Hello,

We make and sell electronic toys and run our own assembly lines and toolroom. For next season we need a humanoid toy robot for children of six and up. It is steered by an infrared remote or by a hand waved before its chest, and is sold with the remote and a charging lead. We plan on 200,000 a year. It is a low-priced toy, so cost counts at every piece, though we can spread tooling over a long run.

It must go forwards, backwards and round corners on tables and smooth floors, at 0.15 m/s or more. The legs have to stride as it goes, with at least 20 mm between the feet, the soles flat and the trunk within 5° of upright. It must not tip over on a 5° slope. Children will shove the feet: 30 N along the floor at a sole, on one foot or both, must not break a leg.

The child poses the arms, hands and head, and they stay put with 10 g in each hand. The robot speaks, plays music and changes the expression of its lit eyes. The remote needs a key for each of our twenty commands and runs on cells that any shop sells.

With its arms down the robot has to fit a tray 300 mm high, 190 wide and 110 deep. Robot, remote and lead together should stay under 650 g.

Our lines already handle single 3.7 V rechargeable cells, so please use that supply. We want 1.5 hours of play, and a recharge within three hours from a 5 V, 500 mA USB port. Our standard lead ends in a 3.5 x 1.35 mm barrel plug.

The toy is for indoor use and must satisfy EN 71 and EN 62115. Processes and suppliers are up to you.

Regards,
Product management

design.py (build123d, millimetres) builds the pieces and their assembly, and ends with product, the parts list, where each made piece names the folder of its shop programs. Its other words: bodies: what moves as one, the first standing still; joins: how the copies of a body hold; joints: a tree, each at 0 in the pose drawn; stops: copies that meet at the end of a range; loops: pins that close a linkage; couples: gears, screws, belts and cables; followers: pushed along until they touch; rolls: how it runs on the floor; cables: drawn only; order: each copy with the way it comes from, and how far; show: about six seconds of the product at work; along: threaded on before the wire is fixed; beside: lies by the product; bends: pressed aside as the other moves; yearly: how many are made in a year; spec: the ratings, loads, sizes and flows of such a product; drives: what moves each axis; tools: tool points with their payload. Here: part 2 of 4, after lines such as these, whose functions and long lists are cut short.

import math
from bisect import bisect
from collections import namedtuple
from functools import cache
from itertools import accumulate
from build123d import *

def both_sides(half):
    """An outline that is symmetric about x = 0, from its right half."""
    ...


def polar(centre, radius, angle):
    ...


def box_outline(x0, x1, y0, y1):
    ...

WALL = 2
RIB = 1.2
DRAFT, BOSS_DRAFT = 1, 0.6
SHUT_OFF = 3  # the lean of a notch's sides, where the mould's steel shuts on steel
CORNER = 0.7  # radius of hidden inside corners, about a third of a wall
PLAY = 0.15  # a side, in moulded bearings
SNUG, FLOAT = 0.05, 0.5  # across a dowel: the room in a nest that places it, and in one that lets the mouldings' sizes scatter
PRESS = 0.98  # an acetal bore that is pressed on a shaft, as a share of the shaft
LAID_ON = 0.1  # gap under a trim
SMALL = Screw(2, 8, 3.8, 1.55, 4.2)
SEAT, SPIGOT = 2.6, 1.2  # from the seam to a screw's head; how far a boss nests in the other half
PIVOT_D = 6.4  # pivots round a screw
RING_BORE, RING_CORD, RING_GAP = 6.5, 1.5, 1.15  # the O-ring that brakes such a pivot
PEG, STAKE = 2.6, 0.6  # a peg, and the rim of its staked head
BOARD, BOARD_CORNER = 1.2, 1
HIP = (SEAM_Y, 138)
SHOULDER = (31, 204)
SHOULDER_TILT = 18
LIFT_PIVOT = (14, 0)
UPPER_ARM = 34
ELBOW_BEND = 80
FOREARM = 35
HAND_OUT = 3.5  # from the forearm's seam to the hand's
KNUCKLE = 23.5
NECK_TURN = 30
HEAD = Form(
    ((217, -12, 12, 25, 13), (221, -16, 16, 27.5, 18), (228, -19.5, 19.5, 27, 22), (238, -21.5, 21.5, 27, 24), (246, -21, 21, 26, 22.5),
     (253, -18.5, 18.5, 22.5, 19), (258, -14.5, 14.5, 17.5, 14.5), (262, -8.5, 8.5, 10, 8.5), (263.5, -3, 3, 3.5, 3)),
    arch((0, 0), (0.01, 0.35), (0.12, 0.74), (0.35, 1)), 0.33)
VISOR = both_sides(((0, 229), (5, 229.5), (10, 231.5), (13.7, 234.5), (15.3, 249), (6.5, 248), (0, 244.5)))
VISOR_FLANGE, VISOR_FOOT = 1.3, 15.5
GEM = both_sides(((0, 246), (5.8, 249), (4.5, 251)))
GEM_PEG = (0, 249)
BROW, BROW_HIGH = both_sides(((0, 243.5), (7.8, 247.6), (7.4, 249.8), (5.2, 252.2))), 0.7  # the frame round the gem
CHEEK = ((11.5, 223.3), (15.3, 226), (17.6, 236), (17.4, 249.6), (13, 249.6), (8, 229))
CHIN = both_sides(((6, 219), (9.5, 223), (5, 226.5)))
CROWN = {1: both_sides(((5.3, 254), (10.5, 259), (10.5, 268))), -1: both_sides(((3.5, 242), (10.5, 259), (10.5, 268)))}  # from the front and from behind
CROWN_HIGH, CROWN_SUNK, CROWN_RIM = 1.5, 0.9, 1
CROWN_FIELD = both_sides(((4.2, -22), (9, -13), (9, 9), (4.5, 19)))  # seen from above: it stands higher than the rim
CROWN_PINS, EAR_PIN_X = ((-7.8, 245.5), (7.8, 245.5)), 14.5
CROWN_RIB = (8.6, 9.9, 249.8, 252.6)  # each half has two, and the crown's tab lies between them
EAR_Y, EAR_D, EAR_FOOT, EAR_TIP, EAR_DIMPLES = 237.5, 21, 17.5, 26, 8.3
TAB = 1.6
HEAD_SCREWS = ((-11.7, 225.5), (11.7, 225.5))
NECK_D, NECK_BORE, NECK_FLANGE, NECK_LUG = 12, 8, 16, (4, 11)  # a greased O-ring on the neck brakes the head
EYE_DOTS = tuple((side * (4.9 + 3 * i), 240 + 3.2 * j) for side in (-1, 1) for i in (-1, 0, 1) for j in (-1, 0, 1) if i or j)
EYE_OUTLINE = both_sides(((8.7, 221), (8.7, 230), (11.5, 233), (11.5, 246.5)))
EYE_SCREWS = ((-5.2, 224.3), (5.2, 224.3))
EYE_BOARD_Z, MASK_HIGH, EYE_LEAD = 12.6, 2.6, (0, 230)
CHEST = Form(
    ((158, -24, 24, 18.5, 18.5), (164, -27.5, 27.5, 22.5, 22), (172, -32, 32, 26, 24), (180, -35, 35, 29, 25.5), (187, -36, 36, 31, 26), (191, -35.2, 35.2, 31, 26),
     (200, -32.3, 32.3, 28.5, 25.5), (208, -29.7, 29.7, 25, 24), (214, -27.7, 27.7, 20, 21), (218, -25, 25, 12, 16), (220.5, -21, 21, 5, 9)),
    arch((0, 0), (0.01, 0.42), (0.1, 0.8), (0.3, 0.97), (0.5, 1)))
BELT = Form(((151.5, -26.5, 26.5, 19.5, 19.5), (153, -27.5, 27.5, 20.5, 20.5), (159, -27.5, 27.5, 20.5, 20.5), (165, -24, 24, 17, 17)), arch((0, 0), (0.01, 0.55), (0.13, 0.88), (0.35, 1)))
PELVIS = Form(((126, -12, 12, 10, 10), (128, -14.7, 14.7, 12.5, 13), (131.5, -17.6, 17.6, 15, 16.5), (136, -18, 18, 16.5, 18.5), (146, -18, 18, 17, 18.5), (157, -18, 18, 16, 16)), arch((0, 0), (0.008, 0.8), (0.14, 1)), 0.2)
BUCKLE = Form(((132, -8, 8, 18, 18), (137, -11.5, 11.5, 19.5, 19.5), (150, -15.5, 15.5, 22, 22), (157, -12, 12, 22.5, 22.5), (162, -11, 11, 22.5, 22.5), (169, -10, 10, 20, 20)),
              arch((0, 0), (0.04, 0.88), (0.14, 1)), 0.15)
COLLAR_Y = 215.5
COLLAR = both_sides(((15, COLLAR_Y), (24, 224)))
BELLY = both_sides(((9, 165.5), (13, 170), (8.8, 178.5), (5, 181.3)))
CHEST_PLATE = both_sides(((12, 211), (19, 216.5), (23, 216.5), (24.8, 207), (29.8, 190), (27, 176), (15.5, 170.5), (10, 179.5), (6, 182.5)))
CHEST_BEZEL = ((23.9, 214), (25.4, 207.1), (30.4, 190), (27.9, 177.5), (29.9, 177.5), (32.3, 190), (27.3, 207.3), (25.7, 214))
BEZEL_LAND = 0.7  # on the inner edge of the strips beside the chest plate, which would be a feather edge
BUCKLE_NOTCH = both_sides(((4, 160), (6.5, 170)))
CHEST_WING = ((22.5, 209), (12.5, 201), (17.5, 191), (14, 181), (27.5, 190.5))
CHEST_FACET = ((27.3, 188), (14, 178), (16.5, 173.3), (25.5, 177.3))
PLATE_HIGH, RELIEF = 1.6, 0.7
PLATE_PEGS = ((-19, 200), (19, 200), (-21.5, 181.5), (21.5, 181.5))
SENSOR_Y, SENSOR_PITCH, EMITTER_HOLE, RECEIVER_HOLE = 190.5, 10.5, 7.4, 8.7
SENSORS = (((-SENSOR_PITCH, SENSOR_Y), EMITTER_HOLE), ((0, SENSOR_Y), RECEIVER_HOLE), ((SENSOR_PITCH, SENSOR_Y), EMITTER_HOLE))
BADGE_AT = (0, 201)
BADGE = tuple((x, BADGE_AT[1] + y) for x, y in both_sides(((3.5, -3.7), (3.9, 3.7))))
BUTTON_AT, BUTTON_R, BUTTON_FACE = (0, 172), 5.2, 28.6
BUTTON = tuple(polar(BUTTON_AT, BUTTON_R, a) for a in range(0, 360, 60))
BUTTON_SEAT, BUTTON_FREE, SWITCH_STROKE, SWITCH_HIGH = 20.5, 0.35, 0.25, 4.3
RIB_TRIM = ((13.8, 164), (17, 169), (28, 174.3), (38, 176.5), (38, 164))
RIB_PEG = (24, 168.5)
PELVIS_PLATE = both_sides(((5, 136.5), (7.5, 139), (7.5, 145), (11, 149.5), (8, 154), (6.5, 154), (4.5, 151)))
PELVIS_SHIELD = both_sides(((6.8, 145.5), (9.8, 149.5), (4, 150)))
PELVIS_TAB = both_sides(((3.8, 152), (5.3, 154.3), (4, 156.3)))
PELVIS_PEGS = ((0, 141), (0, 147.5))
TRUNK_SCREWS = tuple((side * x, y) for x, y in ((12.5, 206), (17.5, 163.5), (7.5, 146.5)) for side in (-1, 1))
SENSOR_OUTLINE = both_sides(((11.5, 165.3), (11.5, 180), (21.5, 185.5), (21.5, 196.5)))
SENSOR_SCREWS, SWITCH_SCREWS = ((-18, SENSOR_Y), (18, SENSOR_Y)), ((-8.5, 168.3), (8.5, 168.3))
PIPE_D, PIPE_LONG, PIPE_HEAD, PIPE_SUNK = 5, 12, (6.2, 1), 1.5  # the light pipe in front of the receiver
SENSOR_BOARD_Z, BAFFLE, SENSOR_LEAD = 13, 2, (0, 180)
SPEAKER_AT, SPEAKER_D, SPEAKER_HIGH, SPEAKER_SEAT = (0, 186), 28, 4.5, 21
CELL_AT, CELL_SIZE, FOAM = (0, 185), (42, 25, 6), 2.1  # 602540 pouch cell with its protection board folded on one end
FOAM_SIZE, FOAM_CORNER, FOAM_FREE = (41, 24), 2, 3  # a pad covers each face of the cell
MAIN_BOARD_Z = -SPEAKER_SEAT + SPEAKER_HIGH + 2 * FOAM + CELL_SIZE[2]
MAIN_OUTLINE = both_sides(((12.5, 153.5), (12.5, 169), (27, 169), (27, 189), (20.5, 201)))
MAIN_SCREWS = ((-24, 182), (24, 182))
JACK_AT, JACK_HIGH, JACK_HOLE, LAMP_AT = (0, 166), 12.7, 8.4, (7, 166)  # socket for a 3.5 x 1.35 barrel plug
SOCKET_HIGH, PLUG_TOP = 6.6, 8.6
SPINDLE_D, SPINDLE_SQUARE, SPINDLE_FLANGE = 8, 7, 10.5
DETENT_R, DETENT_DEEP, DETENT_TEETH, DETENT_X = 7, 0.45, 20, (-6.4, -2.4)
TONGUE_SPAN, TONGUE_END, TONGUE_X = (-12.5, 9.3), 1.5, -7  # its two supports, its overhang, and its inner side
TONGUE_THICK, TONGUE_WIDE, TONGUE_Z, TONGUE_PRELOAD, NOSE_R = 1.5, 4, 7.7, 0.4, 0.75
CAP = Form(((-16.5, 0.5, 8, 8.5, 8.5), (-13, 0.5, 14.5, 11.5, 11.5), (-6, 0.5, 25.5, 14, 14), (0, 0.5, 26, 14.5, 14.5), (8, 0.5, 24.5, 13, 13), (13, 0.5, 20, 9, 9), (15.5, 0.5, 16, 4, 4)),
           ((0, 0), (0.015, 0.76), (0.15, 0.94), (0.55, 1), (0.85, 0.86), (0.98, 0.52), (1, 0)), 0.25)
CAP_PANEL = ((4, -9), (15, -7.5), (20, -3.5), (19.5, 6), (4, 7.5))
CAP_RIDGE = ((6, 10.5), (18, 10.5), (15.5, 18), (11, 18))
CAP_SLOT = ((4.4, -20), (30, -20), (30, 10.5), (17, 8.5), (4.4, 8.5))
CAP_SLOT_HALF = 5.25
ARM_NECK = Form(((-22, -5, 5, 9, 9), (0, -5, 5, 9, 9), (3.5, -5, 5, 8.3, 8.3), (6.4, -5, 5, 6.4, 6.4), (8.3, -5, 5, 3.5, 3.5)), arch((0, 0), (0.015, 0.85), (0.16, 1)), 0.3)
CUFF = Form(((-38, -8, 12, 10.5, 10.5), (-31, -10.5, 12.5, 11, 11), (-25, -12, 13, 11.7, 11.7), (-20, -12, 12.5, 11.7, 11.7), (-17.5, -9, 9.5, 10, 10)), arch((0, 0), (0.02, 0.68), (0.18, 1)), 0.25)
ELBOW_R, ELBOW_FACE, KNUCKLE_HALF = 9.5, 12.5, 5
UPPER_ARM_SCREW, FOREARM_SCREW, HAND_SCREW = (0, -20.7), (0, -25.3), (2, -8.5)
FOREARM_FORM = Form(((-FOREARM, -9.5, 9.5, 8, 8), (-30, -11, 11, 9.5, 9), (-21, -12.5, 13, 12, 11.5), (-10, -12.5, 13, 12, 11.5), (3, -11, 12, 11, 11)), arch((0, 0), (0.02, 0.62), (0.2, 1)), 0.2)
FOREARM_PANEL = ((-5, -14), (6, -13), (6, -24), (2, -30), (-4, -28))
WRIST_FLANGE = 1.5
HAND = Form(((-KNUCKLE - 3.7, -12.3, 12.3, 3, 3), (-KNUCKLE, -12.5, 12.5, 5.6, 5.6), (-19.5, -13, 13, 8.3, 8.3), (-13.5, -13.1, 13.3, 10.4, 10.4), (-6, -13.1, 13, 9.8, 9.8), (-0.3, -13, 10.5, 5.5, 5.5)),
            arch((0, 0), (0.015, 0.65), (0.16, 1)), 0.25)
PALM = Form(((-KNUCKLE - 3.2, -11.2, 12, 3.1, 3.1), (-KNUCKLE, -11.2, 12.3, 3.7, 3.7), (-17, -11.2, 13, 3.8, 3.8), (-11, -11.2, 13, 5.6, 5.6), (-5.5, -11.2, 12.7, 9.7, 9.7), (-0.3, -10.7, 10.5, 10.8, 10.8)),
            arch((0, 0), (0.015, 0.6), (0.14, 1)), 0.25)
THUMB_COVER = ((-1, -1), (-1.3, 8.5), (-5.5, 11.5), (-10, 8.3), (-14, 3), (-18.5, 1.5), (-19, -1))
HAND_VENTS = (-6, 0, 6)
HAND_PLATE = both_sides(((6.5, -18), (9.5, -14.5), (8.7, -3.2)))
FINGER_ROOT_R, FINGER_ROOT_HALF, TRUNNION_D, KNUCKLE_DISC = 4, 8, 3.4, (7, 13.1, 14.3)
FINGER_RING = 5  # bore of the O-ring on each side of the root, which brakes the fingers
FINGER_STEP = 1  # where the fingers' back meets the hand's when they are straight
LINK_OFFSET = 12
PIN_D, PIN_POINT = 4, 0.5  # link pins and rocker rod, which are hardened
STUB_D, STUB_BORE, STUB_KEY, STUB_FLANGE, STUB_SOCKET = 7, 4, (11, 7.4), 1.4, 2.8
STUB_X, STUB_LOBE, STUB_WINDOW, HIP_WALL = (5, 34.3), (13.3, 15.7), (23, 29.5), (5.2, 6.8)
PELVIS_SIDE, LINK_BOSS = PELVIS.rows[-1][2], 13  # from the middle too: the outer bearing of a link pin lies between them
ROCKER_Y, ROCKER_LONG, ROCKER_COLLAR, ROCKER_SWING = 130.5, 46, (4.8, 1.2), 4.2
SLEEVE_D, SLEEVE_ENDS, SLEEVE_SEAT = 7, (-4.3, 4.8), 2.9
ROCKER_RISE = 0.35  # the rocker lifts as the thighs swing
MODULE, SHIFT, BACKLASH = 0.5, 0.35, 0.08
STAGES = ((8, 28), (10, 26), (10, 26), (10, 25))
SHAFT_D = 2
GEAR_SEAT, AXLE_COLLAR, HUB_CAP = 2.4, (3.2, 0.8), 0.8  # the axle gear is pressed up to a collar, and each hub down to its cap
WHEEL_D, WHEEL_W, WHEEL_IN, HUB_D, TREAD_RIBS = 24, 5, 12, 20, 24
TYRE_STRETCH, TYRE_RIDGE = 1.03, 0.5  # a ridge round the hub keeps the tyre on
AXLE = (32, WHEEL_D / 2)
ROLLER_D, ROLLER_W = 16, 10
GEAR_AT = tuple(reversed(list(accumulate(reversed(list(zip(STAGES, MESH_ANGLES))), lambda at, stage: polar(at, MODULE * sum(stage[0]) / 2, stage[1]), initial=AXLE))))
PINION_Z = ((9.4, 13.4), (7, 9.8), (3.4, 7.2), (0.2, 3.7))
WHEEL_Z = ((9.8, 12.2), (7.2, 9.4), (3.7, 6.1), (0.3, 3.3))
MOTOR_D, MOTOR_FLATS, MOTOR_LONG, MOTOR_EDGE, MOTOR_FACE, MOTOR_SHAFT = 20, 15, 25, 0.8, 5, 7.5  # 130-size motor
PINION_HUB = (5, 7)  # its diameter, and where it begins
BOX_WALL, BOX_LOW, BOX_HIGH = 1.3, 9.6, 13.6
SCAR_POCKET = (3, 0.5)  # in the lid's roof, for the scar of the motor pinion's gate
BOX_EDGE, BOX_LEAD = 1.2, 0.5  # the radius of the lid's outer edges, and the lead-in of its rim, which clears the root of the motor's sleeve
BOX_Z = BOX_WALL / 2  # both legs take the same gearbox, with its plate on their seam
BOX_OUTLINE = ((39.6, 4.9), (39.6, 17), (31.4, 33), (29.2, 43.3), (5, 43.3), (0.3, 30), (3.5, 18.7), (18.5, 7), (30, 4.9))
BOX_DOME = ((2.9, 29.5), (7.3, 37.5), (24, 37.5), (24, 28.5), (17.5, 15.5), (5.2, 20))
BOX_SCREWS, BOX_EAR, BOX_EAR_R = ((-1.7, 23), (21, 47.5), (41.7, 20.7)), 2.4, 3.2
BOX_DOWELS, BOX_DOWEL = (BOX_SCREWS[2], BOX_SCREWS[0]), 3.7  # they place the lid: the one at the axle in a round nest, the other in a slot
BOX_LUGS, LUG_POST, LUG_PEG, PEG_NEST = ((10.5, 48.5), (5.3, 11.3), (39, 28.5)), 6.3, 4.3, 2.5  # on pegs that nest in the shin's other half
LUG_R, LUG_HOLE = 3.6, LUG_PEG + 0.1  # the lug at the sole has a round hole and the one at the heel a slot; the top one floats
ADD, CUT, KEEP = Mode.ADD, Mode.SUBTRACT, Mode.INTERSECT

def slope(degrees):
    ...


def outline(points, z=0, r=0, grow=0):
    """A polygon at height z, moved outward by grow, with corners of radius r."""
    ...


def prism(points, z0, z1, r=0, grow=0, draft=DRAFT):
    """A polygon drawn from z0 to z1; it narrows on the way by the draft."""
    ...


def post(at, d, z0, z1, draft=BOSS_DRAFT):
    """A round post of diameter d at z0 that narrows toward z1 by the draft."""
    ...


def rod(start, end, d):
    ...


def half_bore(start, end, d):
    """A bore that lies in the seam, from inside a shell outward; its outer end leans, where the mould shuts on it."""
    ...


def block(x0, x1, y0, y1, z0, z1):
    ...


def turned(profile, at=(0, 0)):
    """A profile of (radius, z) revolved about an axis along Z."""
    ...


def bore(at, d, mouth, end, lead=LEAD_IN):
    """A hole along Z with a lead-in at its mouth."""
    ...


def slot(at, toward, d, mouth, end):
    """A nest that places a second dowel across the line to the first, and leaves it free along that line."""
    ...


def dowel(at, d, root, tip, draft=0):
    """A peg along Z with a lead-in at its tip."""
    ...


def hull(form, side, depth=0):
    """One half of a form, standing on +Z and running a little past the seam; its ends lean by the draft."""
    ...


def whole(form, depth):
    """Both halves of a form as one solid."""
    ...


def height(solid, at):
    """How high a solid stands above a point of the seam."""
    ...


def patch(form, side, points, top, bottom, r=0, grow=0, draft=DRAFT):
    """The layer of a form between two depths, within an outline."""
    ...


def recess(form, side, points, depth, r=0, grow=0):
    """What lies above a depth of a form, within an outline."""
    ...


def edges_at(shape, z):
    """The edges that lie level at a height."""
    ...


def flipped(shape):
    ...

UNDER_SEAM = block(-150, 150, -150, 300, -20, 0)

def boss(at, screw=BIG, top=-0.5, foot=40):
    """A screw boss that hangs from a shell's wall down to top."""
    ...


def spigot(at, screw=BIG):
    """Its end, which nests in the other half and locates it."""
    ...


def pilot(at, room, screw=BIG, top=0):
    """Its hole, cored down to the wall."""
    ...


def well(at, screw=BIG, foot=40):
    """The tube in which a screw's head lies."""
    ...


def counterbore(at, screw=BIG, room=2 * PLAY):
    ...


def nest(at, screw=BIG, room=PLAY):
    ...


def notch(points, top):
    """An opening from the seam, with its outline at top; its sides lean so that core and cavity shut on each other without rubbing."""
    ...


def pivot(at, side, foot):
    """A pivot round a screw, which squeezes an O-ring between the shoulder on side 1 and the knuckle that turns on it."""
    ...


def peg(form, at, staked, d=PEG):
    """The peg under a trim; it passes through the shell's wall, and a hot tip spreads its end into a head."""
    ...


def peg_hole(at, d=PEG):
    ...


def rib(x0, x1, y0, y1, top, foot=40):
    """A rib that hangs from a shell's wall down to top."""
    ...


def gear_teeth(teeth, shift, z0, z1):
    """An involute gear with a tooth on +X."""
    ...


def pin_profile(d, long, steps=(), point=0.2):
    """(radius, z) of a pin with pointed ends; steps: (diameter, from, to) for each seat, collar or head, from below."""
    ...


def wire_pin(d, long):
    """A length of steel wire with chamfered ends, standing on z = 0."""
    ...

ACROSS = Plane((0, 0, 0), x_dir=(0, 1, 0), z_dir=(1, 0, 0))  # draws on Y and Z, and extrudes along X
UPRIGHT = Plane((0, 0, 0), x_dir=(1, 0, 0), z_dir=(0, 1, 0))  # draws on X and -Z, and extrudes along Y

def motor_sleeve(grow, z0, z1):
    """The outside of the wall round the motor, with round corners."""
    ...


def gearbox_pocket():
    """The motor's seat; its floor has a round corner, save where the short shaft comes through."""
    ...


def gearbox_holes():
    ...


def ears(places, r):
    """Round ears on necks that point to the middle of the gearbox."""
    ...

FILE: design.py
@cache
def make_gearbox_base():
    deck, (top, sole, heel) = MOTOR_FACE + 1.8, BOX_LUGS
    with BuildPart() as base:
        with BuildSketch():
            add(Face(outline(BOX_OUTLINE, r=3, grow=BOX_WALL)))
            add([ears(BOX_SCREWS, BOX_EAR_R), ears(BOX_LUGS, LUG_R)])
        extrude(amount=-BOX_WALL)
        add([motor_sleeve(0.15, -0.5, deck), motor_sleeve(0.25, -0.6, -10)])
        fillet([edge for z in (0, -BOX_WALL) for edge in base.faces().filter_by(Plane.XY).sort_by_distance((*AXLE, z))[0].inner_wires().edges()], CORNER)
        add(post(AXLE, 4.6, -0.5, 0.2 - WHEEL_IN - BOX_Z))
        add([post(at, 4.4, -0.5, -4.2) for at in GEAR_AT[2:4]])
        add(post(GEAR_AT[2], 4.2, -0.5, PINION_Z[2][0] - 0.2))
        add([post(at, SMALL.boss, -0.5, -7.5) for at in BOX_SCREWS])
        add([dowel(at, BOX_DOWEL, -0.5, SPIGOT) for at in BOX_DOWELS])
        add(gearbox_pocket(), mode=CUT)
        add(bore(AXLE, SHAFT_D + 0.12, 0, -4), mode=CUT)
        add(post(AXLE, SHAFT_D + 0.2, -3.5, -14, -BOSS_DRAFT), mode=CUT)
        add(bore(GEAR_AT[1], PRESS * SHAFT_D, deck, MOTOR_FACE - 0.5), mode=CUT)
        add(gearbox_holes(), mode=CUT)
        add([bore(sole, LUG_HOLE, 0, -2), slot(heel, sole, LUG_HOLE, 0, -2), bore(top, LUG_HOLE + FLOAT, 0, -2)], mode=CUT)
    return base.part


def gearbox_lid_body(grow=0):
    return prism(BOX_OUTLINE, -0.5 + grow / 4, BOX_LOW + grow, r=3, grow=grow) + prism(BOX_DOME, BOX_LOW - 1, BOX_HIGH + grow, r=2, grow=grow)


def rounded_lid_body(grow, edge, root):
    """With a radius on the edges of its two roofs, and another at the root of its dome."""
    with BuildPart(mode=Mode.PRIVATE) as body:
        add(gearbox_lid_body(grow))
        shelf, roof = body.faces().filter_by(Plane.XY).sort_by(Axis.Z)[1:]
        fillet([*shelf.outer_wire().edges(), *roof.edges()], edge)
        fillet(body.faces().filter_by(Plane.XY).sort_by(Axis.Z)[1].inner_wires().edges(), root)
    return body.part


def gearbox_nests():
    first, second = BOX_DOWELS
    return [bore(first, BOX_DOWEL + SNUG, 0, SPIGOT + 0.1), slot(second, first, BOX_DOWEL + SNUG, 0, SPIGOT + 0.1)]


@cache
def make_gearbox_lid():
    # Each bearing: its place, the diameter of its boss, the roof that this hangs from, and its mouth
    bearings = ((GEAR_AT[1], 4.2, BOX_HIGH, WHEEL_Z[0][1] + 0.2), (GEAR_AT[2], 4.2, BOX_HIGH, WHEEL_Z[0][1] + 0.2), (GEAR_AT[3], 3.9, BOX_LOW, WHEEL_Z[2][1] + 0.2), (AXLE, 4.6, BOX_LOW, 6.6))
    wide, deep = SCAR_POCKET
    with BuildPart() as lid:
        add(rounded_lid_body(BOX_WALL, BOX_EDGE, CORNER))
        extrude(ears(BOX_SCREWS, BOX_EAR_R), amount=BOX_EAR)
        add(rounded_lid_body(0, CORNER, BOX_EDGE), mode=CUT)
        add(UNDER_SEAM, mode=CUT)
        add(prism(BOX_OUTLINE, 0, BOX_LEAD + 0.2, r=3, grow=BOX_LEAD, draft=45), mode=CUT)
        add([post(at, d, roof + 0.5, mouth) for at, d, roof, mouth in bearings])
        add(post(AXLE, 5, BOX_LOW + 0.4, WHEEL_IN - BOX_Z - 0.2))
        add(post(GEAR_AT[0], wide + 2 * BOX_WALL, BOX_HIGH + BOX_WALL, BOX_HIGH + BOX_WALL + deep, 45))
        add(post(GEAR_AT[0], wide, BOX_HIGH, BOX_HIGH + deep, 30), mode=CUT)
        add([bore(at, SHAFT_D + 0.05, mouth, sum(shaft) + 0.1) for (at, _, _, mouth), shaft in zip(bearings, SHAFT_Z)], mode=CUT)
        add(bore(AXLE, SHAFT_D + 0.12, bearings[3][3], 20), mode=CUT)
        add(gearbox_nests(), mode=CUT)
        add([post(at, SMALL.d + FLOAT, 0, BOX_EAR, 0) for at in BOX_SCREWS], mode=CUT)
    return lid.part


def gear_bore(number):
    """The first gear is pressed down on the motor's shaft, and the last up to the axle's collar; the others run free."""
    if number == 0:
        return bore((0, 0), PRESS * SHAFT_D, PINION_HUB[1], MOTOR_FACE + MOTOR_SHAFT)
    if number == len(STAGES):
        return bore((0, 0), PRESS * GEAR_SEAT, WHEEL_Z[-1][1], WHEEL_Z[-1][0], 0.2)
    return bore((0, 0), SHAFT_D + 0.1, PINION_Z[number][0], WHEEL_Z[number - 1][1], 0.2)


def gear(number):
    """Wheel of the stage before and pinion of the next."""
    with BuildPart() as part:
        if number > 0:
            add(gear_teeth(STAGES[number - 1][1], -SHIFT, *WHEEL_Z[number - 1]))
        else:
            add(post((0, 0), PINION_HUB[0], PINION_Z[0][0], PINION_HUB[1], 0))
        if number < len(STAGES):
            add(gear_teeth(STAGES[number][0], SHIFT, *PINION_Z[number]))
        add(gear_bore(number), mode=CUT)
    return part.part


def make_motor_pinion():
    return gear(0)


def make_first_gear():
    return gear(1)


def make_second_gear():
    return gear(2)


def make_third_gear():
    return gear(3)


def make_axle_gear():
    return gear(4)


SHAFT_Z = ((MOTOR_FACE, 9), (-3.1, 17), (-3.1, 13))  # where each gear's shaft begins, and its length
AXLE_LONG = 2 * (WHEEL_IN + WHEEL_W - HUB_CAP)
AXLE_SEAT = tuple(AXLE_LONG / 2 + BOX_Z + z for z in WHEEL_Z[-1])
AXLE_PIN = pin_profile(SHAFT_D, AXLE_LONG, [(GEAR_SEAT, *AXLE_SEAT), (AXLE_COLLAR[0], AXLE_SEAT[1], AXLE_SEAT[1] + AXLE_COLLAR[1])])


def make_short_shaft():
    with BuildPart() as pin:
        add(wire_pin(SHAFT_D, SHAFT_Z[0][1]))
    return pin.part


def make_long_shaft():
    """Carries the second gear, and the roller."""
    with BuildPart() as pin:
        add(wire_pin(SHAFT_D, SHAFT_Z[1][1]))
    return pin.part


def make_middle_shaft():
    with BuildPart() as pin:
        add(wire_pin(SHAFT_D, SHAFT_Z[2][1]))
    return pin.part


def make_axle():
    with BuildPart() as pin:
        add(turned(AXLE_PIN))
    return pin.part


def ridge(r):
    """Half the section of the hub's ridge, and of the tyre's groove, on a radius."""
    return (r - 0.01, 0.9), (r + TYRE_RIDGE - 0.01, 0.5), (r + TYRE_RIDGE, 0)


def spoked(d, w, hole, rim):
    """A wheel about Z with a web in its middle; rim is half the section of its outside."""
    web = (2.3, 0.7), (d / 2 - 1.7, 0.7)
    half = [(0, w / 2), (2.2, w / 2), *web, (d / 2 - 1.6, w / 2), *rim[:-1]]
    with BuildPart() as wheel:
        with BuildSketch(Plane.XZ) as section:
            with BuildLine():
                Polyline(*half, rim[-1], *((r, -z) for r, z in reversed(half)), close=True)
            make_face()
            fillet([section.vertices().sort_by_distance((r, way * z, 0))[0] for r, z in web for way in (1, -1)], CORNER + 0.1)
        revolve(axis=Axis.Z)
        add(hole, mode=CUT)
    return wheel.part


def hub_bore():
    return bore((0, 0), PRESS * SHAFT_D, -WHEEL_W / 2, WHEEL_W / 2 - HUB_CAP)


def make_wheel_hub():
    return spoked(HUB_D, WHEEL_W, hub_bore(), ((HUB_D / 2 - 0.04, WHEEL_W / 2), *ridge(HUB_D / 2)))


def make_roller():
    return spoked(ROLLER_D, ROLLER_W, [bore((0, 0), SHAFT_D + 0.2, way * ROLLER_W / 2, 0) for way in (1, -1)], ((ROLLER_D / 2 - 0.15, ROLLER_W / 2), (ROLLER_D / 2, 0)))


def make_tyre():
    groove = ridge(HUB_D / 2 / TYRE_STRETCH)[:2]
    with BuildPart() as tyre:
        with BuildSketch():
            Circle(WHEEL_D / 2)
            with PolarLocations(WHEEL_D / 2 + 0.15, TREAD_RIBS, 180 / TREAD_RIBS):
                Circle(0.55, mode=CUT)
            Circle(HUB_D / 2 / TYRE_STRETCH, mode=CUT)
        extrude(amount=WHEEL_W / 2, both=True)
        add(turned(((0, groove[0][1]), *groove, *((r, -z) for r, z in reversed(groove)), (0, -groove[0][1]))), mode=CUT)
    return tyre.part


def make_motor():
    with BuildPart() as motor:
        with BuildSketch():
            Circle(MOTOR_D / 2)
            Rectangle(MOTOR_D + 2, MOTOR_FLATS, mode=KEEP)
        extrude(amount=-MOTOR_LONG)
        fillet(edges_at(motor.part, 0), MOTOR_EDGE)
        add([post((0, 0), 6, 0, 1.6, 0), post((0, 0), 10, -MOTOR_LONG, -MOTOR_LONG - 2, 0)])
        add([block(x - 1, x + 1, 7, MOTOR_FLATS / 2 + 1.5, -21.2, -20.8) for x in (-3.5, 3.5)])
        add(post((0, 0), SHAFT_D + 0.06, -MOTOR_LONG, 2, 0), mode=CUT)
    return motor.part


def make_motor_shaft():
    with BuildPart() as shaft:
        add(post((0, 0), SHAFT_D, 0.05 - MOTOR_LONG, MOTOR_SHAFT, 0))
    return shaft.part


# ---------------------------------------------------------------- head; side 1 is the face, -1 the back
def mirrored(*shapes):
    """The shapes on the robot's left, and their images on its right."""
    return [*shapes, *(shape.mirror(Plane.YZ) for shape in shapes)]


HEAD_PINS = (*CROWN_PINS, (-EAR_PIN_X, EAR_Y), (EAR_PIN_X, EAR_Y))
NECK_FLANGE_Y = (COLLAR_Y - WALL - 2.1, COLLAR_Y - WALL - 0.35)
NECK_RING_Y = COLLAR_Y - 0.15 + RING_GAP / 2


def neck_lug():
    """Its flanks land flat on two ribs under the collar."""
    (half, reach), (low, high), root = NECK_LUG, NECK_FLANGE_Y, NECK_BORE / 2 + 0.5
    flanks = UPRIGHT * prism(both_sides(((half - slope(NECK_TURN), -reach - 1), (half + reach * slope(NECK_TURN), 0))), low - 1, high + 1, draft=0)
    return prism(box_outline(-half - 1.5, half + 1.5, low + 0.15, high - 0.15), reach, root, draft=-DRAFT) & flanks


def crown_window(side):
    return prism(CROWN[side], -3, 40, r=1.5, grow=0.05, draft=-BOSS_DRAFT)


def visor_window():
    return prism(VISOR, 13, 28.5, r=0.8, grow=0.06, draft=BOSS_DRAFT)


def head_counterbores():
    return [counterbore(at, SMALL) for at in HEAD_SCREWS]


def head_notches():
    return [*mirrored(half_bore((EAR_FOOT - 0.6, EAR_Y, 0), (24, EAR_Y, 0), EAR_D + 0.2)), half_bore((0, 220, 0), (0, 210, 0), NECK_BORE)]


def head_half(side):
    room, (low, high), neck, flange = hull(HEAD, side, WALL), NECK_FLANGE_Y, NECK_D / 2, NECK_FLANGE / 2
    mask_top = EYE_BOARD_Z + BOARD + MASK_HIGH
    with BuildPart() as hollow:
        add(room)
        add(mirrored(rib(*CROWN_RIB, TAB / 2)), mode=CUT)
        if side > 0:
            add([*(boss(at, SMALL) for at in HEAD_SCREWS), *(boss(at, SMALL, mask_top) for at in EYE_SCREWS)], mode=CUT)
        else:
            add([*(well(at, SMALL) for at in HEAD_SCREWS), *(post(at, 3.7, TAB / 2 + 0.05, 40, -BOSS_DRAFT) for at in HEAD_PINS)], mode=CUT)
    with BuildPart() as half:
        add(hull(HEAD, side))
        if side > 0:
            add([patch(HEAD, 1, CHIN, -0.5, 0.5, r=0.8), *mirrored(patch(HEAD, 1, CHEEK, -0.35, 0.5, r=0.8))])
            add(patch(HEAD, 1, BROW, -BROW_HIGH, 0.5, r=0.6) - prism(GEM, 20, 40, r=0.5, grow=0.05, draft=-DRAFT))
        add(hollow.part, mode=CUT)
        add(UPRIGHT * turned(((0, low - 0.4), (flange, low), (flange, high), (neck, high + 0.12), (neck, NECK_RING_Y + RING_GAP / 2), (flange, NECK_RING_Y + RING_GAP / 2 + 0.04), (flange, 218.2), (0, 218.2))))
        add(UNDER_SEAM, mode=CUT)
        add(head_notches(), mode=CUT)
        if side > 0:
            add(visor_window(), mode=CUT)
            add(neck_lug())
            add([spigot(at, SMALL) for at in HEAD_SCREWS])
            add([*(pilot(at, room, SMALL) for at in HEAD_SCREWS), *(pilot(at, room, SMALL, mask_top) for at in EYE_SCREWS)], mode=CUT)
        else:
            add([post(at, 2.4, TAB, -2.2, 1) for at in HEAD_PINS])
            add([nest(at, SMALL) for at in HEAD_SCREWS], mode=CUT)
        add([crown_window(side), *([peg_hole(GEM_PEG, 2)] if side > 0 else head_counterbores())], mode=CUT)
    return half.part


def make_head_front():
    return head_half(1)


def make_head_back():
    return flipped(head_half(-1))


def make_visor():
    with BuildPart() as visor:
        add(hull(HEAD, 1, 0.1) & prism(VISOR, VISOR_FOOT, 40, r=0.7, grow=-0.06, draft=BOSS_DRAFT))
        add(hull(HEAD, 1, WALL + 0.1) & prism(both_sides((*VISOR[:3], (12.5, 233.5), (12, 240))), VISOR_FOOT, 40, r=1, grow=VISOR_FLANGE + 0.2))
        add(hull(HEAD, 1, WALL + 1.4), mode=CUT)
    return visor.part


def trim(form, points, high, pegs, staked, r=0.5, d=PEG):
    """A coloured plate that lies on a shell and is held by pegs."""
    with BuildPart() as plate:
        add(hull(form, 1, -high))
        add(prism(points, 0.5, 40, r, grow=0.3), mode=KEEP)
        add(hull(form, 1, -LAID_ON).cut(*(peg(form, at, staked, d) for at in pegs)), mode=CUT)
    return plate.part


def make_brow_gem(staked=True):
    return trim(HEAD, GEM, 1.1, [GEM_PEG], staked, d=2)


def tab_hole(x, z):
    """The hole by which a tab hangs on a pin in the head's seam."""
    return rod((x, 2, z), (x, -60, z), 2.5)


def crown_seat(depth):
    """The helmet, stood with its top along Z."""
    return whole(HEAD, depth).moved(UPRIGHT.location.inverse())


def crown_outline():
    return (prism(CROWN[1], 0, 40, r=1.5, draft=0) + prism(CROWN[-1], 0, -40, r=1.5, draft=0)).moved(UPRIGHT.location.inverse())


def make_crown():
    with BuildPart() as crown:
        add(crown_seat(-CROWN_RIM))
        add(crown_seat(-CROWN_HIGH) & prism(CROWN_FIELD, 250, 270, r=2))
        add(crown_outline(), mode=KEEP)
        add(crown_seat(CROWN_SUNK), mode=CUT)
        add(crown_seat(0) & prism(box_outline(-10, 10, 0.2 - TAB / 2, TAB / 2 - 0.2), CROWN_PINS[0][1] - 2.6, 266, draft=-BOSS_DRAFT))
        add([tab_hole(*at) for at in CROWN_PINS], mode=CUT)
    return crown.part


def ear_hollow():
    return turned(((0, EAR_FOOT - 1), (EAR_D / 2 - 0.7, EAR_FOOT - 1), (EAR_D / 2 - 0.7, 21), (5, 22.4), (0, 23)))


def make_ear_cap():
    rim = EAR_D / 2
    with BuildPart() as ear:
        with BuildSketch(Plane.XZ):
            with BuildLine():
                Polyline((0, 22.4), (5, 21.9), (rim - 1.4, 20.5), (rim - 1.3, EAR_FOOT), (rim, EAR_FOOT), (rim - 0.1, 21.4))
                ThreePointArc((rim - 0.1, 21.4), (8.6, 22.3), (6.4, 22.9))
                Polyline((6.4, 22.9), (6, 23.5), (3.1, 23.9), (3, 24.8))
                RadiusArc((3, 24.8), (1.8, EAR_TIP), -1.25)
                Polyline((1.8, EAR_TIP), (0, EAR_TIP), (0, 22.4))
            make_face()
        revolve(axis=Axis.Z)
        add([post(polar((0, 0), EAR_DIMPLES, a), 1.4, 21.9, 24, -10) for a in range(0, 360, 90)], mode=CUT)
        add(prism(box_outline(-3, 3, -TAB / 2, TAB / 2), 22.6, EAR_PIN_X - 2.6, draft=BOSS_DRAFT))
        add(tab_hole(0, EAR_PIN_X), mode=CUT)
    return ear.part


def mask_hollow():
    foot = EYE_BOARD_Z + BOARD
    return prism(EYE_OUTLINE, foot - 1, foot + MASK_HIGH - RIB, r=0.5, grow=-RIB)


def make_eye_mask():
    """Stands on the eye board, gives each lamp a sharp dot and holds the visor in."""
    foot = EYE_BOARD_Z + BOARD
    with BuildPart() as mask:
        add(prism(EYE_OUTLINE, foot, foot + MASK_HIGH, r=1))
        add(mask_hollow().cut(*(post(at, 5.4, 0, 30, 0) for at in EYE_SCREWS)), mode=CUT)
        add([post((x, 235.5), 2.2, foot + MASK_HIGH - 0.5, 30) & hull(HEAD, 1, WALL + 1.45) for x in (-9.5, 9.5)])
        with Locations(*((x, y, foot) for x, y in EYE_DOTS)):
            Cylinder(0.8, 10, mode=CUT)
        with Locations(*((x, y, foot) for x, y in EYE_SCREWS)):
            Cylinder(SMALL.d / 2 + 0.15, 10, mode=CUT)
    return mask.part


def bare_board(points, holes, thick=BOARD):
    """A circuit board with (place, diameter) for each of its holes."""
    with BuildPart() as board:
        with BuildSketch():
            add(Face(outline(points, r=BOARD_CORNER)))
            for at, d in holes:
                with Locations(at):
                    Circle(d / 2, mode=CUT)
        extrude(amount=thick)
    return board.part


def screw_holes(places):
    return [(at, SMALL.d + 0.2) for at in places]


def make_eye_board():
    return bare_board(EYE_OUTLINE, screw_holes(EYE_SCREWS))


# ---------------------------------------------------------------- trunk; side 1 is the front, -1 the back
@cache
def trunk_body(side, depth=0):
    with BuildPart() as body:
        add(hull(CHEST, side, depth))
        add(prism(COLLAR, -5, 40, r=0.8, grow=depth, draft=-DRAFT), mode=CUT)
        add(hull(BELT, side, depth))
        add(hull(PELVIS, side, depth))
        if side > 0:
            add(hull(BUCKLE, side, depth) if depth else hull(BUCKLE, side) - recess(BUCKLE, side, BUCKLE_NOTCH, RELIEF, r=0.8, grow=-0.3))
    return body.part


def at_shoulders(*shapes):
    return mirrored(*(shape.moved(Location((*SHOULDER, 0), (0, 0, SHOULDER_TILT))) for shape in shapes))


def trunk_windows(side):
    return [prism(BUTTON, BUTTON_SEAT, 40, r=0.8, grow=0.2, draft=-BOSS_DRAFT)] if side > 0 else [counterbore(at) for at in TRUNK_SCREWS]

def trunk_holes(side):
    """Straight holes through the wall, in which core and cavity meet halfway."""
    if side > 0:
        pegs = (*PLATE_PEGS, *PELVIS_PEGS, BADGE_AT, RIB_PEG, (-RIB_PEG[0], RIB_PEG[1]))
        return [*(peg_hole(at) for at in pegs), *(post(at, d + 0.5, 24, 40, 0) for at, d in SENSORS)]
    grille = [SPEAKER_AT, *(polar(SPEAKER_AT, r, 360 * k / n) for r, n in ((4.8, 6), (9.6, 12)) for k in range(n))]
    return [*(post(at, 2, SPEAKER_SEAT, 40, 0) for at in grille), post(JACK_AT, JACK_HOLE, 18, 40, 0), post(LAMP_AT, 2, 19.3, 40, 0)]


def trunk_notches(side):
    """The bearings that lie in the seam: neck, shoulders, hips and rocker."""
    pin = PIN_D / 2
    sides = [half_bore((STUB_X[0] - 0.2, HIP[1], 0), (20, HIP[1], 0), STUB_D + PLAY), notch(box_outline(11, 20, ROCKER_Y - pin - PLAY, ROCKER_Y + pin + 0.45), ROCKER_SWING)]
    return [half_bore((0, COLLAR_Y - 3, 0), (0, COLLAR_Y + 1, 0), NECK_D + 2 * PLAY), half_bore((0, ROCKER_Y + 5.6, 0), (0, ROCKER_Y - 5.5, 0), SLEEVE_D + PLAY),
            *at_shoulders(half_bore((-2.6, 0, 0), (1, 0, 0), SPINDLE_D + 2 * PLAY)), *mirrored(*sides)]


def link_bearings():
    """The holes across the back of the pelvis in which the link pins turn."""
    at, d, side = (HIP[1], LINK_OFFSET), PIN_D + PLAY, PELVIS_SIDE - 0.2
    return mirrored(ACROSS * (bore(at, d, side, HIP_WALL[0] - 1, PIN_POINT) + post(at, d + 2 * PIN_POINT + 0.2, side + 0.1, 60, 0)))


def tongue_keepers(outer):
    """Outlines of the front half's ribs that keep a detent tongue on its supports."""
    return [box_outline(TONGUE_X + 0.2, outer, y - RIB / 2, y + RIB / 2) for y in TONGUE_SPAN]


def hip_walls():
    """A U of walls in the pelvis, which carries the rocker's upper end and the inner ends of the hip stubs."""
    under = ROCKER_Y + ROCKER_COLLAR[0] / 2 + ROCKER_RISE
    return [rib(-HIP_WALL[1], HIP_WALL[1], under, ROCKER_Y + SLEEVE_ENDS[1], -0.5), *mirrored(rib(*HIP_WALL, under, HIP[1] + 8, -0.5))]


def at_hip_walls(edge):
    """True for the edges at their roots and in their two inside corners."""
    box, middle = edge.bounding_box(), edge.center()
    near = max(-box.min.X, box.max.X) < HIP_WALL[1] + 0.5 and ROCKER_Y < box.min.Y < HIP[1] and box.max.Z > 10
    return near and (box.min.Z > 10 or abs(middle.X) < HIP_WALL[0])


def trunk_ribs(side):
    """All else that stands inside a half of the trunk."""
    if side > 0:
        stop = NECK_LUG[0] * math.cos(math.radians(NECK_TURN)) + NECK_LUG[1] * math.sin(math.radians(NECK_TURN)) + 0.03
        return [*(boss(at) for at in TRUNK_SCREWS), *(boss(at, SMALL, SENSOR_BOARD_Z + BOARD + BAFFLE) for at in SENSOR_SCREWS),
                *(boss(at, SMALL, SENSOR_BOARD_Z + BOARD) for at in SWITCH_SCREWS), prism(BUTTON, BUTTON_SEAT, 40, r=1, grow=0.2 + RIB, draft=-DRAFT),
                *at_shoulders(*(prism(points, -0.5, 40, draft=-BOSS_DRAFT) for points in tongue_keepers(-0.5))),
                *mirrored(rib(stop, stop + 2 * RIB, NECK_FLANGE_Y[0], COLLAR_Y, 2))]
    board, cell_x, cell_y = -MAIN_BOARD_Z, CELL_SIZE[0] / 2 + 0.5, CELL_SIZE[1] / 2 + 0.3
    ring, seats = SPEAKER_D / 2 + 0.1, [(y, math.copysign(1, y)) for y in TONGUE_SPAN]
    return [*(well(at) for at in TRUNK_SCREWS), *(boss(at, SMALL, board) for at in MAIN_SCREWS),
            *mirrored(rib(LINK_BOSS, 20, HIP[1] - PIN_D / 2 - 1.6, HIP[1] + PIN_D / 2 + 1.6, LINK_OFFSET - PIN_D / 2 - 1.6)),
            turned(((ring - 1.3, 30), (ring - 1.2, SPEAKER_SEAT), (ring, SPEAKER_SEAT), (ring, SPEAKER_SEAT - 2.3), (ring + RIB, SPEAKER_SEAT - 2.3), (ring + RIB + 0.2, 30)), SPEAKER_AT),
            *mirrored(*(rib(13.5, 18.5, y, y + RIB, board) for y in (CELL_AT[1] - cell_y - RIB, CELL_AT[1] + cell_y)), rib(cell_x, MAIN_SCREWS[1][0], MAIN_SCREWS[0][1] - 0.6, MAIN_SCREWS[0][1] + 0.6, board + 0.5)),
            *at_shoulders(rib(TONGUE_X - PLAY - RIB, TONGUE_X - PLAY, TONGUE_SPAN[0] - TONGUE_END - 0.4, TONGUE_SPAN[1] + TONGUE_END + 0.4, TONGUE_Z - 0.8),
                          *(rib(TONGUE_X + TONGUE_WIDE + PLAY, -0.5, y - way * 0.5, y + way * (TONGUE_END + 0.4), TONGUE_Z - 0.8) for y, way in seats),
                          *(rib(TONGUE_X - 0.8, -1, y, y + way * (TONGUE_END + 0.7), TONGUE_Z + TONGUE_THICK) for y, way in seats),
                          *(rib(TONGUE_X - 1, -1.2, y + way * (TONGUE_END + 0.12), y + way * (TONGUE_END + 0.12 + RIB), TONGUE_Z - 1) for y, way in seats))]


def chest_bezel():
    """The raised strip beside the chest plate, with a land along its inner edge."""
    skin, corners = hull(CHEST, 1, -RELIEF), [Vector(x + BEZEL_LAND, y) for x, y in CHEST_BEZEL[:4]]
    crest = [[(at.Y, height(skin, (at.X, at.Y))) for at in (a + (b - a) * k / 4 for k in range(5))] for a, b in zip(corners, corners[1:])]
    top, bottom = crest[0][0], crest[-1][-1]
    with BuildPart(mode=Mode.PRIVATE) as strip:
        add(patch(CHEST, 1, CHEST_BEZEL, -RELIEF, 0.5, r=0.4))
        with BuildSketch(Plane.YZ):
            with BuildLine():
                for points in crest:
                    Spline(*points)
                Polyline(bottom, (bottom[0] - 1, bottom[1]), (bottom[0] - 1, 0), (top[0] + 1, 0), (top[0] + 1, top[1]), top)
            make_face()
        extrude(amount=40, dir=(1, 0, 0), mode=KEEP)
    return strip.part


def trunk_half(side):
    room = trunk_body(side, WALL)
    with BuildPart() as hollow:
        add(room)
        for shape in hip_walls():
            add(shape, mode=CUT)
        if side > 0:
            fillet(hollow.edges().filter_by(at_hip_walls), CORNER)
        for shape in trunk_ribs(side):
            add(shape, mode=CUT)
    with BuildPart() as half:
        add(trunk_body(side))
        if side > 0:
            add([patch(CHEST, 1, BELLY, -RELIEF, 0.5, r=0.8), patch(BUCKLE, 1, PELVIS_TAB, -RELIEF, 0.5, r=0.4), *mirrored(chest_bezel())])
        add(hollow.part, mode=CUT)
        add(UNDER_SEAM, mode=CUT)
        add(trunk_notches(side), mode=CUT)
        if side > 0:
            add([spigot(at) for at in TRUNK_SCREWS])
            add(at_shoulders(*(prism(points, 0.4, 0.1 - TONGUE_Z, grow=-0.02, draft=BOSS_DRAFT) for points in tongue_keepers(TONGUE_X + TONGUE_WIDE - 0.2))))
            add([*(pilot(at, room) for at in TRUNK_SCREWS), *(pilot(at, room, SMALL, SENSOR_BOARD_Z + BOARD + BAFFLE) for at in SENSOR_SCREWS)], mode=CUT)
            add([pilot(at, room, SMALL, SENSOR_BOARD_Z + BOARD) for at in SWITCH_SCREWS], mode=CUT)
        else:
            add([*(nest(at) for at in TRUNK_SCREWS), *(pilot(at, room, SMALL, -MAIN_BOARD_Z) for at in MAIN_SCREWS), *link_bearings()], mode=CUT)
        add([*trunk_holes(side), *trunk_windows(side)], mode=CUT)
    return half.part


def make_trunk_front():
    return trunk_half(1)


def make_trunk_back():
    return flipped(trunk_half(-1))


def chest_plate_windows():
    return [*(post(at, d + 0.2, 24, 40, 0) for at, d in SENSORS), prism(BADGE, 24, 40, r=0.5, grow=0.1, draft=0)]


def make_chest_plate(staked=True):
    raised = [*mirrored(*(prism(points, 10, 40, r=0.4, grow=1.5, draft=5) for points in (CHEST_WING, CHEST_FACET))), prism(BADGE, 20, 40, r=1, grow=2, draft=5), post(SENSORS[1][0], RECEIVER_HOLE + 4, 20, 40, 4)]
    with BuildPart() as plate:
        add(hull(CHEST, 1, -PLATE_HIGH) & prism(CHEST_PLATE, 0.5, 40, r=0.8, grow=0.3))
        for shape in raised:
            add((hull(CHEST, 1, -PLATE_HIGH - RELIEF) & shape) - hull(CHEST, 1, -PLATE_HIGH / 2))
        add(hull(CHEST, 1, -LAID_ON).cut(*(peg(CHEST, at, staked) for at in PLATE_PEGS)), mode=CUT)
        add(chest_plate_windows(), mode=CUT)
    return plate.part


def make_badge(staked=True):
    with BuildPart() as badge:
        add(hull(CHEST, 1, -PLATE_HIGH - RELIEF + 0.2) & prism(BADGE, 20, 40, r=0.5, draft=0))
        add(hull(CHEST, 1, -LAID_ON) - peg(CHEST, BADGE_AT, staked), mode=CUT)
    return badge.part


def make_left_rib_trim(staked=True):
    return trim(CHEST, RIB_TRIM, 1.2, [RIB_PEG], staked)


def make_right_rib_trim(staked=True):
    return make_left_rib_trim(staked).mirror(Plane.YZ)


def make_pelvis_plate(staked=True):
    with BuildPart() as plate:
        add(trim(BUCKLE, PELVIS_PLATE, 1.1, PELVIS_PEGS, staked))
        add(patch(BUCKLE, 1, PELVIS_SHIELD, -1.5, -0.6, r=0.4))
    return plate.part


def button_hollow():
    return prism(BUTTON, BUTTON_SEAT - 2, BUTTON_FACE - 3, r=0.5, grow=-RIB)


def make_power_button():
    stem_end = SENSOR_BOARD_Z + BOARD + SWITCH_HIGH + BUTTON_FREE
    with BuildPart() as button:
        add(prism(BUTTON, BUTTON_SEAT - 0.5, BUTTON_FACE + 2, r=0.7, draft=BOSS_DRAFT))
        add(Solid.make_sphere(30, Plane((BUTTON_AT[0], BUTTON_AT[1] + 7.8, BUTTON_FACE - 29.6))), mode=KEEP)
        add(prism(BUTTON, BUTTON_SEAT - RIB, BUTTON_SEAT, r=1, grow=1.3))
        add(button_hollow(), mode=CUT)
        add(post(BUTTON_AT, 2.8, BUTTON_FACE - 2.5, stem_end))
    return button.part


def make_switch():
    with BuildPart() as switch:
        Box(6, 6, 3.5, align=(Align.CENTER, Align.CENTER, Align.MIN))
        add(post((0, 0), 3.6, 2.5 - SWITCH_STROKE, 4, 0), mode=CUT)
    return switch.part


def make_switch_plunger():
    with BuildPart() as plunger:
        add(post((0, 0), 3.5, 2.5, SWITCH_HIGH, 0))
    return plunger.part


def tube_mouth(at):
    return height(hull(CHEST, 1), at) + PLATE_HIGH - 0.5


def pipe_seat():
    return tube_mouth(SENSORS[1][0]) - PIPE_SUNK


def pipe_recess():
    return post(SENSORS[1][0], RECEIVER_HOLE - 2.1, pipe_seat(), pipe_seat() + 2 * PIPE_SUNK, -1.2)


def baffle_bores():
    """The tubes' bores, of which the middle one guides the light pipe, and room for the receiver's legs."""
    guide, wide, seat = PIPE_D / 2 + 0.06, RECEIVER_HOLE / 2 - 1, pipe_seat()
    return [*(post(at, d - 2.1, tube_mouth(at), SENSOR_BOARD_Z, -1.2) for at, d in SENSORS[::2]),
            turned(((0, seat), (guide, seat), (guide, seat - 3), (wide, seat - 4), (wide + 0.3, SENSOR_BOARD_Z), (0, SENSOR_BOARD_Z)), SENSORS[1][0]),
            prism(box_outline(-4.3, 4.3, SENSOR_Y - 2.2, SENSOR_Y + 2.2), SENSOR_BOARD_Z, SENSOR_BOARD_Z + BOARD + 0.9)]


def make_light_pipe():
    """Leads the remote's light from a wide angle down the middle tube; it is cemented in, sunk out of a finger's reach."""
    with BuildPart() as pipe:
        add([post((0, 0), PIPE_D, 0, -PIPE_LONG, 0), post((0, 0), PIPE_HEAD[0], 0, PIPE_HEAD[1], 20)])
    return pipe.part


def make_sensor_baffle():
    """Three black tubes that keep the emitters' light from the receiver."""
    foot, (x, y) = SENSOR_BOARD_Z + BOARD, SENSOR_SCREWS[1]
    with BuildPart() as baffle:
        add(prism(box_outline(-x - 3.2, x + 3.2, y - 5.7, y + 5.7), foot, foot + BAFFLE, r=2))
        add([post(at, d, tube_mouth(at), foot + 0.5, -1.2) for at, d in SENSORS])
        add([*baffle_bores(), pipe_recess()], mode=CUT)
        with Locations(*((x, y, foot) for x, y in SENSOR_SCREWS)):
            Cylinder(SMALL.d / 2 + 0.15, 6, mode=CUT)
    return baffle.part


def make_sensor_board():
    return bare_board(SENSOR_OUTLINE, screw_holes(SENSOR_SCREWS + SWITCH_SCREWS))


def make_main_board():
    return bare_board(MAIN_OUTLINE, screw_holes(MAIN_SCREWS))


def make_speaker():
    with BuildPart() as speaker:
        add(turned(((0, 0.8), (12, 0.8), (12.5, 0), (SPEAKER_D / 2, 0), (SPEAKER_D / 2, 2.3), (8, 2.8), (8, SPEAKER_HIGH), (0, SPEAKER_HIGH))))
    return speaker.part


def make_cell():
    with BuildPart() as cell:
        Box(*CELL_SIZE, align=(Align.CENTER, Align.CENTER, Align.MIN))
        fillet(cell.edges().filter_by(Axis.X), 1.5)
    return cell.part


def make_foam_pad():
    with BuildPart() as pad:
        with BuildSketch():
            RectangleRounded(*FOAM_SIZE, FOAM_CORNER)
        extrude(amount=FOAM_FREE)
    return pad.part


def make_charge_socket():
    with BuildPart() as socket:
        Box(6, 5.5, JACK_HIGH, align=(Align.CENTER, Align.CENTER, Align.MIN))
        add(post((0, 0), 3.8, 3, JACK_HIGH, 0) - post((0, 0), 1.3, 0, JACK_HIGH - 1.5, 0), mode=CUT)
    return socket.part


def make_socket(ways=2):
    """A JST PH top-entry socket for surface mounting, with its solder tails toward -Y; the slot keys its plug."""
    with BuildPart() as housing:
        Box(2 * ways + 3.95, 5, SOCKET_HIGH, align=(Align.CENTER, Align.CENTER, Align.MIN))
        with GridLocations(2, 0, ways, 1):
            add(block(-0.25, 0.25, -4, -2, 0, 0.3))
        add([block(-ways - 0.4, ways + 0.4, -1.7, 1.7, SOCKET_HIGH - 4.5, PLUG_TOP), block(-0.5, 0.5, 0, 3, SOCKET_HIGH - 3.5, PLUG_TOP)], mode=CUT)
    return housing.part


def make_plug(ways=2):
    neck = SOCKET_HIGH + 0.2
    with BuildPart() as housing:
        add([block(-ways - 0.41, ways + 0.41, -1.71, 1.71, SOCKET_HIGH - 4.5, neck), block(-0.45, 0.45, 0, 2.2, neck - 3.5, neck), block(-ways - 0.9, ways + 0.9, -2.2, 2.2, neck, PLUG_TOP)])
    return housing.part


# ---------------------------------------------------------------- arms
def detent_slide():
    return block(-30, DETENT_X[1], -9, 9, -9, 9) + spindle_bore()


def spindle_bore():
    return ACROSS * post((0, 0), 4.6, -10, 2.8)


def make_detent_wheel():
    """The arm's root along X: toothed wheel, journal, and a square and flange inside the cap."""
    with BuildPart() as root:
        with BuildSketch(Plane.YZ.offset(DETENT_X[0])):
            Circle(DETENT_R)
            with PolarLocations(DETENT_R + 1 - DETENT_DEEP, DETENT_TEETH, 180 / DETENT_TEETH):
                Circle(1, mode=CUT)
        extrude(amount=DETENT_X[1] - DETENT_X[0])
        add(rod((DETENT_X[1], 0, 0), (0.45, 0, 0), SPINDLE_D))
        with BuildSketch(Plane.YZ.offset(0.45)):
            RectangleRounded(SPINDLE_SQUARE, SPINDLE_SQUARE, 0.5)
        extrude(amount=WALL + 0.3)
        with BuildSketch(Plane.YZ.offset(WALL + 0.75)):
            RectangleRounded(SPINDLE_FLANGE, SPINDLE_FLANGE, 2)
        extrude(amount=1.4)
        add(spindle_bore(), mode=CUT)
    return root.part


def make_detent_tongue():
    """A leaf on two supports, drawn unbent, whose nose clicks into the wheel and holds 0.09 N m."""
    low, high = TONGUE_SPAN
    with BuildPart() as tongue:
        with BuildSketch():
            with Locations((-TONGUE_Z - TONGUE_THICK / 2, (low + high) / 2)):
                Rectangle(TONGUE_THICK, high - low + 2 * TONGUE_END)
            with Locations((TONGUE_PRELOAD + DETENT_DEEP - DETENT_R - NOSE_R, 0)):
                Circle(NOSE_R)
                Rectangle(TONGUE_THICK, 2 * NOSE_R, align=(Align.MAX, Align.CENTER))
        extrude(amount=TONGUE_WIDE)
    return tongue.part


def o_ring(bore):
    with BuildPart() as ring:
        Torus((bore + RING_CORD) / 2, RING_CORD / 2)
    return ring.part


def make_friction_ring():
    return o_ring(RING_BORE)


def make_neck_ring():
    return o_ring(NECK_D)


def make_finger_ring():
    return o_ring(FINGER_RING)


def cap_notches():
    square = SPINDLE_SQUARE / 2 + 0.04
    return [prism(CAP_SLOT, -1, CAP_SLOT_HALF, r=1, grow=0.15, draft=SHUT_OFF), notch(box_outline(-1, 3, -square, square), square)]


def cap_windows(side):
    return [counterbore(LIFT_PIVOT, SMALL)] if side < 0 else []


@cache
def cap_half(side):
    room = hull(CAP, 1, WALL)
    with BuildPart() as half:
        add(hull(CAP, 1))
        add([patch(CAP, 1, CAP_PANEL, -0.6, 0.5, r=1), (hull(CAP, 1, -0.8) & prism(CAP_RIDGE, -1, 20, r=0.5)) - hull(CAP, 1, 0.5)])
        add(room, mode=CUT)
        add(UNDER_SEAM, mode=CUT)
        add(cap_notches(), mode=CUT)
        add(pivot(LIFT_PIVOT, side, 13.2))
        if side > 0:
            add(spigot(LIFT_PIVOT, SMALL))
            add(pilot(LIFT_PIVOT, room, SMALL), mode=CUT)
        else:
            add([nest(LIFT_PIVOT, SMALL), *cap_windows(side)], mode=CUT)
    return half.part


ELBOW = (0, -UPPER_ARM)
CUFF_EDGE = 180 - ELBOW_BEND / 2  # the faces that meet when the elbow is fully bent


@cache
def upper_arm_body(side, depth=0):
    with BuildPart() as body:
        add(hull(CUFF, side, depth))
        add(prism((ELBOW, polar(ELBOW, 25, CUFF_EDGE), (-25, -60), (25, -60), polar(ELBOW, 25, 0)), -5, 20, grow=depth - 5 * slope(DRAFT), draft=-DRAFT), mode=CUT)
        add(hull(ARM_NECK, side, depth))
        add(post(ELBOW, 2 * (ELBOW_R + 0.15 - depth), -4 - depth, ELBOW_FACE - depth, DRAFT))
    return body.part


def upper_arm_notches():
    return [post(ELBOW, 2 * (ELBOW_R + 0.4), KNUCKLE_HALF + 0.2, -1, -SHUT_OFF), *mirrored(half_bore((0, 0, 0), (6, 0, 0), PIVOT_D + PLAY + 0.05))]


def upper_arm_windows(side):
    return [counterbore(at, SMALL) for at in (ELBOW, UPPER_ARM_SCREW) if side < 0]


@cache
def upper_arm_half(side):
    room, screws = upper_arm_body(side, WALL), (ELBOW, UPPER_ARM_SCREW)
    with BuildPart() as half:
        add(upper_arm_body(side))
        add(room - (boss if side > 0 else well)(UPPER_ARM_SCREW, SMALL), mode=CUT)
        add(UNDER_SEAM, mode=CUT)
        add(upper_arm_notches(), mode=CUT)
        add(pivot(ELBOW, side, ELBOW_FACE - 1))
        add(turned(((6, ELBOW_FACE + 1), (6.3, ELBOW_FACE - 0.5), (7.1, ELBOW_FACE - 0.5), (7.4, ELBOW_FACE + 1)), ELBOW), mode=CUT)
        if side > 0:
            add([spigot(at, SMALL) for at in screws])
            add([pilot(at, room, SMALL) for at in screws], mode=CUT)
        else:
            add([*(nest(at, SMALL) for at in screws), *upper_arm_windows(side)], mode=CUT)
    return half.part


@cache
def forearm_body(side, depth=0):
    with BuildPart() as body:
        add(hull(FOREARM_FORM, side, depth))
        if side > 0 and not depth:
            add([patch(FOREARM_FORM, 1, FOREARM_PANEL, -0.6, 0.5, r=1), patch(FOREARM_FORM, 1, FOREARM_PANEL, -1, 0.3, r=0.6, grow=-1.8)])
        add(prism(((0, 0), (25, 0), (25, 20), (-25, 20), polar((0, 0), 25, CUFF_EDGE + ELBOW_BEND)), -5, 20, grow=depth - 5 * slope(DRAFT), draft=-DRAFT), mode=CUT)
        add(post((0, 0), 2 * (ELBOW_R + 0.35 + depth), KNUCKLE_HALF - depth, 20, -DRAFT), mode=CUT)
        add(post((0, 0), 2 * (ELBOW_R + 0.07 - depth), -4 - depth, KNUCKLE_HALF - depth, DRAFT))
    return body.part


def forearm_notch():
    return notch(box_outline(-HAND_OUT - 0.05, HAND_OUT + 0.05, -FOREARM - 1, WALL + 0.7 - FOREARM), HAND_OUT + 0.05)


def forearm_windows(side):
    return [post((0, 0), PIVOT_D + PLAY + 0.05, 1, 10, 0), *([counterbore(FOREARM_SCREW, SMALL)] if side < 0 else [])]


@cache
def forearm_half(side):
    room = forearm_body(side, WALL)
    with BuildPart() as half:
        add(forearm_body(side))
        add(room - (boss if side > 0 else well)(FOREARM_SCREW, SMALL), mode=CUT)
        add([UNDER_SEAM, forearm_notch()], mode=CUT)
        if side > 0:
            add(spigot(FOREARM_SCREW, SMALL))
            add(pilot(FOREARM_SCREW, room, SMALL), mode=CUT)
        else:
            add(nest(FOREARM_SCREW, SMALL), mode=CUT)
        add(forearm_windows(side), mode=CUT)
    return half.part


def wrist_peg():
    """The flanged peg that the forearm closes on."""
    flange = HAND_OUT + WRIST_FLANGE
    return [block(-HAND_OUT, HAND_OUT, -1.2, WALL + 0.3, 0, 2 * HAND_OUT), prism(box_outline(-flange, flange, WALL + 0.2, WALL + 1.8), 0, HAND_OUT + flange)]


def hand_notches(side):
    """The fingers' bearing, and the gap in which their root swings."""
    half, gap = FINGER_ROOT_HALF + RING_GAP, FINGER_ROOT_R + 0.3
    return [rod((-15, -KNUCKLE, 0), (15, -KNUCKLE, 0), TRUNNION_D + PLAY + 0.05), rod((-half, -KNUCKLE, 0), (half, -KNUCKLE, 0), 2 * gap),
            prism(box_outline(-half - 0.03, half + 0.03, -KNUCKLE - 6, (FINGER_STEP + 0.05 if side > 0 else gap + 0.1) - KNUCKLE), -1, 8, draft=0)]


def hand_gaps(side):
    """The same, with the gap cut off at the skin, where the mould shuts on it."""
    bearing, *gap = hand_notches(side)
    return [bearing, *(room & hull(HAND if side > 0 else PALM, 1) for room in gap)]


def knuckle_blocks():
    """They carry the fingers' bearing, and the O-rings press on them."""
    return mirrored(rib(FINGER_ROOT_HALF + 0.7, 15, -KNUCKLE - 5, FINGER_ROOT_R + 1 - KNUCKLE, -0.5))


@cache
def hand_back():
    room = hull(HAND, 1, WALL)
    with BuildPart() as hand:
        add([hull(HAND, 1), patch(HAND, 1, HAND_PLATE, -0.5, 0.7, r=1)])
        add([recess(HAND, 1, ((x - 0.9, -5), (x + 0.9, -5), (x + 0.4, -13), (x - 0.4, -13)), 0.2, grow=-0.2) for x in HAND_VENTS], mode=CUT)
        add(room.cut(boss(HAND_SCREW, SMALL), *knuckle_blocks()), mode=CUT)
        add(UNDER_SEAM, mode=CUT)
        add(hand_notches(1), mode=CUT)
        add(spigot(HAND_SCREW, SMALL))
        add((ACROSS * prism([(y, -z) for y, z in THUMB_COVER], -14, -10, r=1.2, draft=0)) & prism(box_outline(-12.85, -11.3, -22, 0), 0.8, -13, draft=0.7))
        add(pilot(HAND_SCREW, room, SMALL), mode=CUT)
    return hand.part
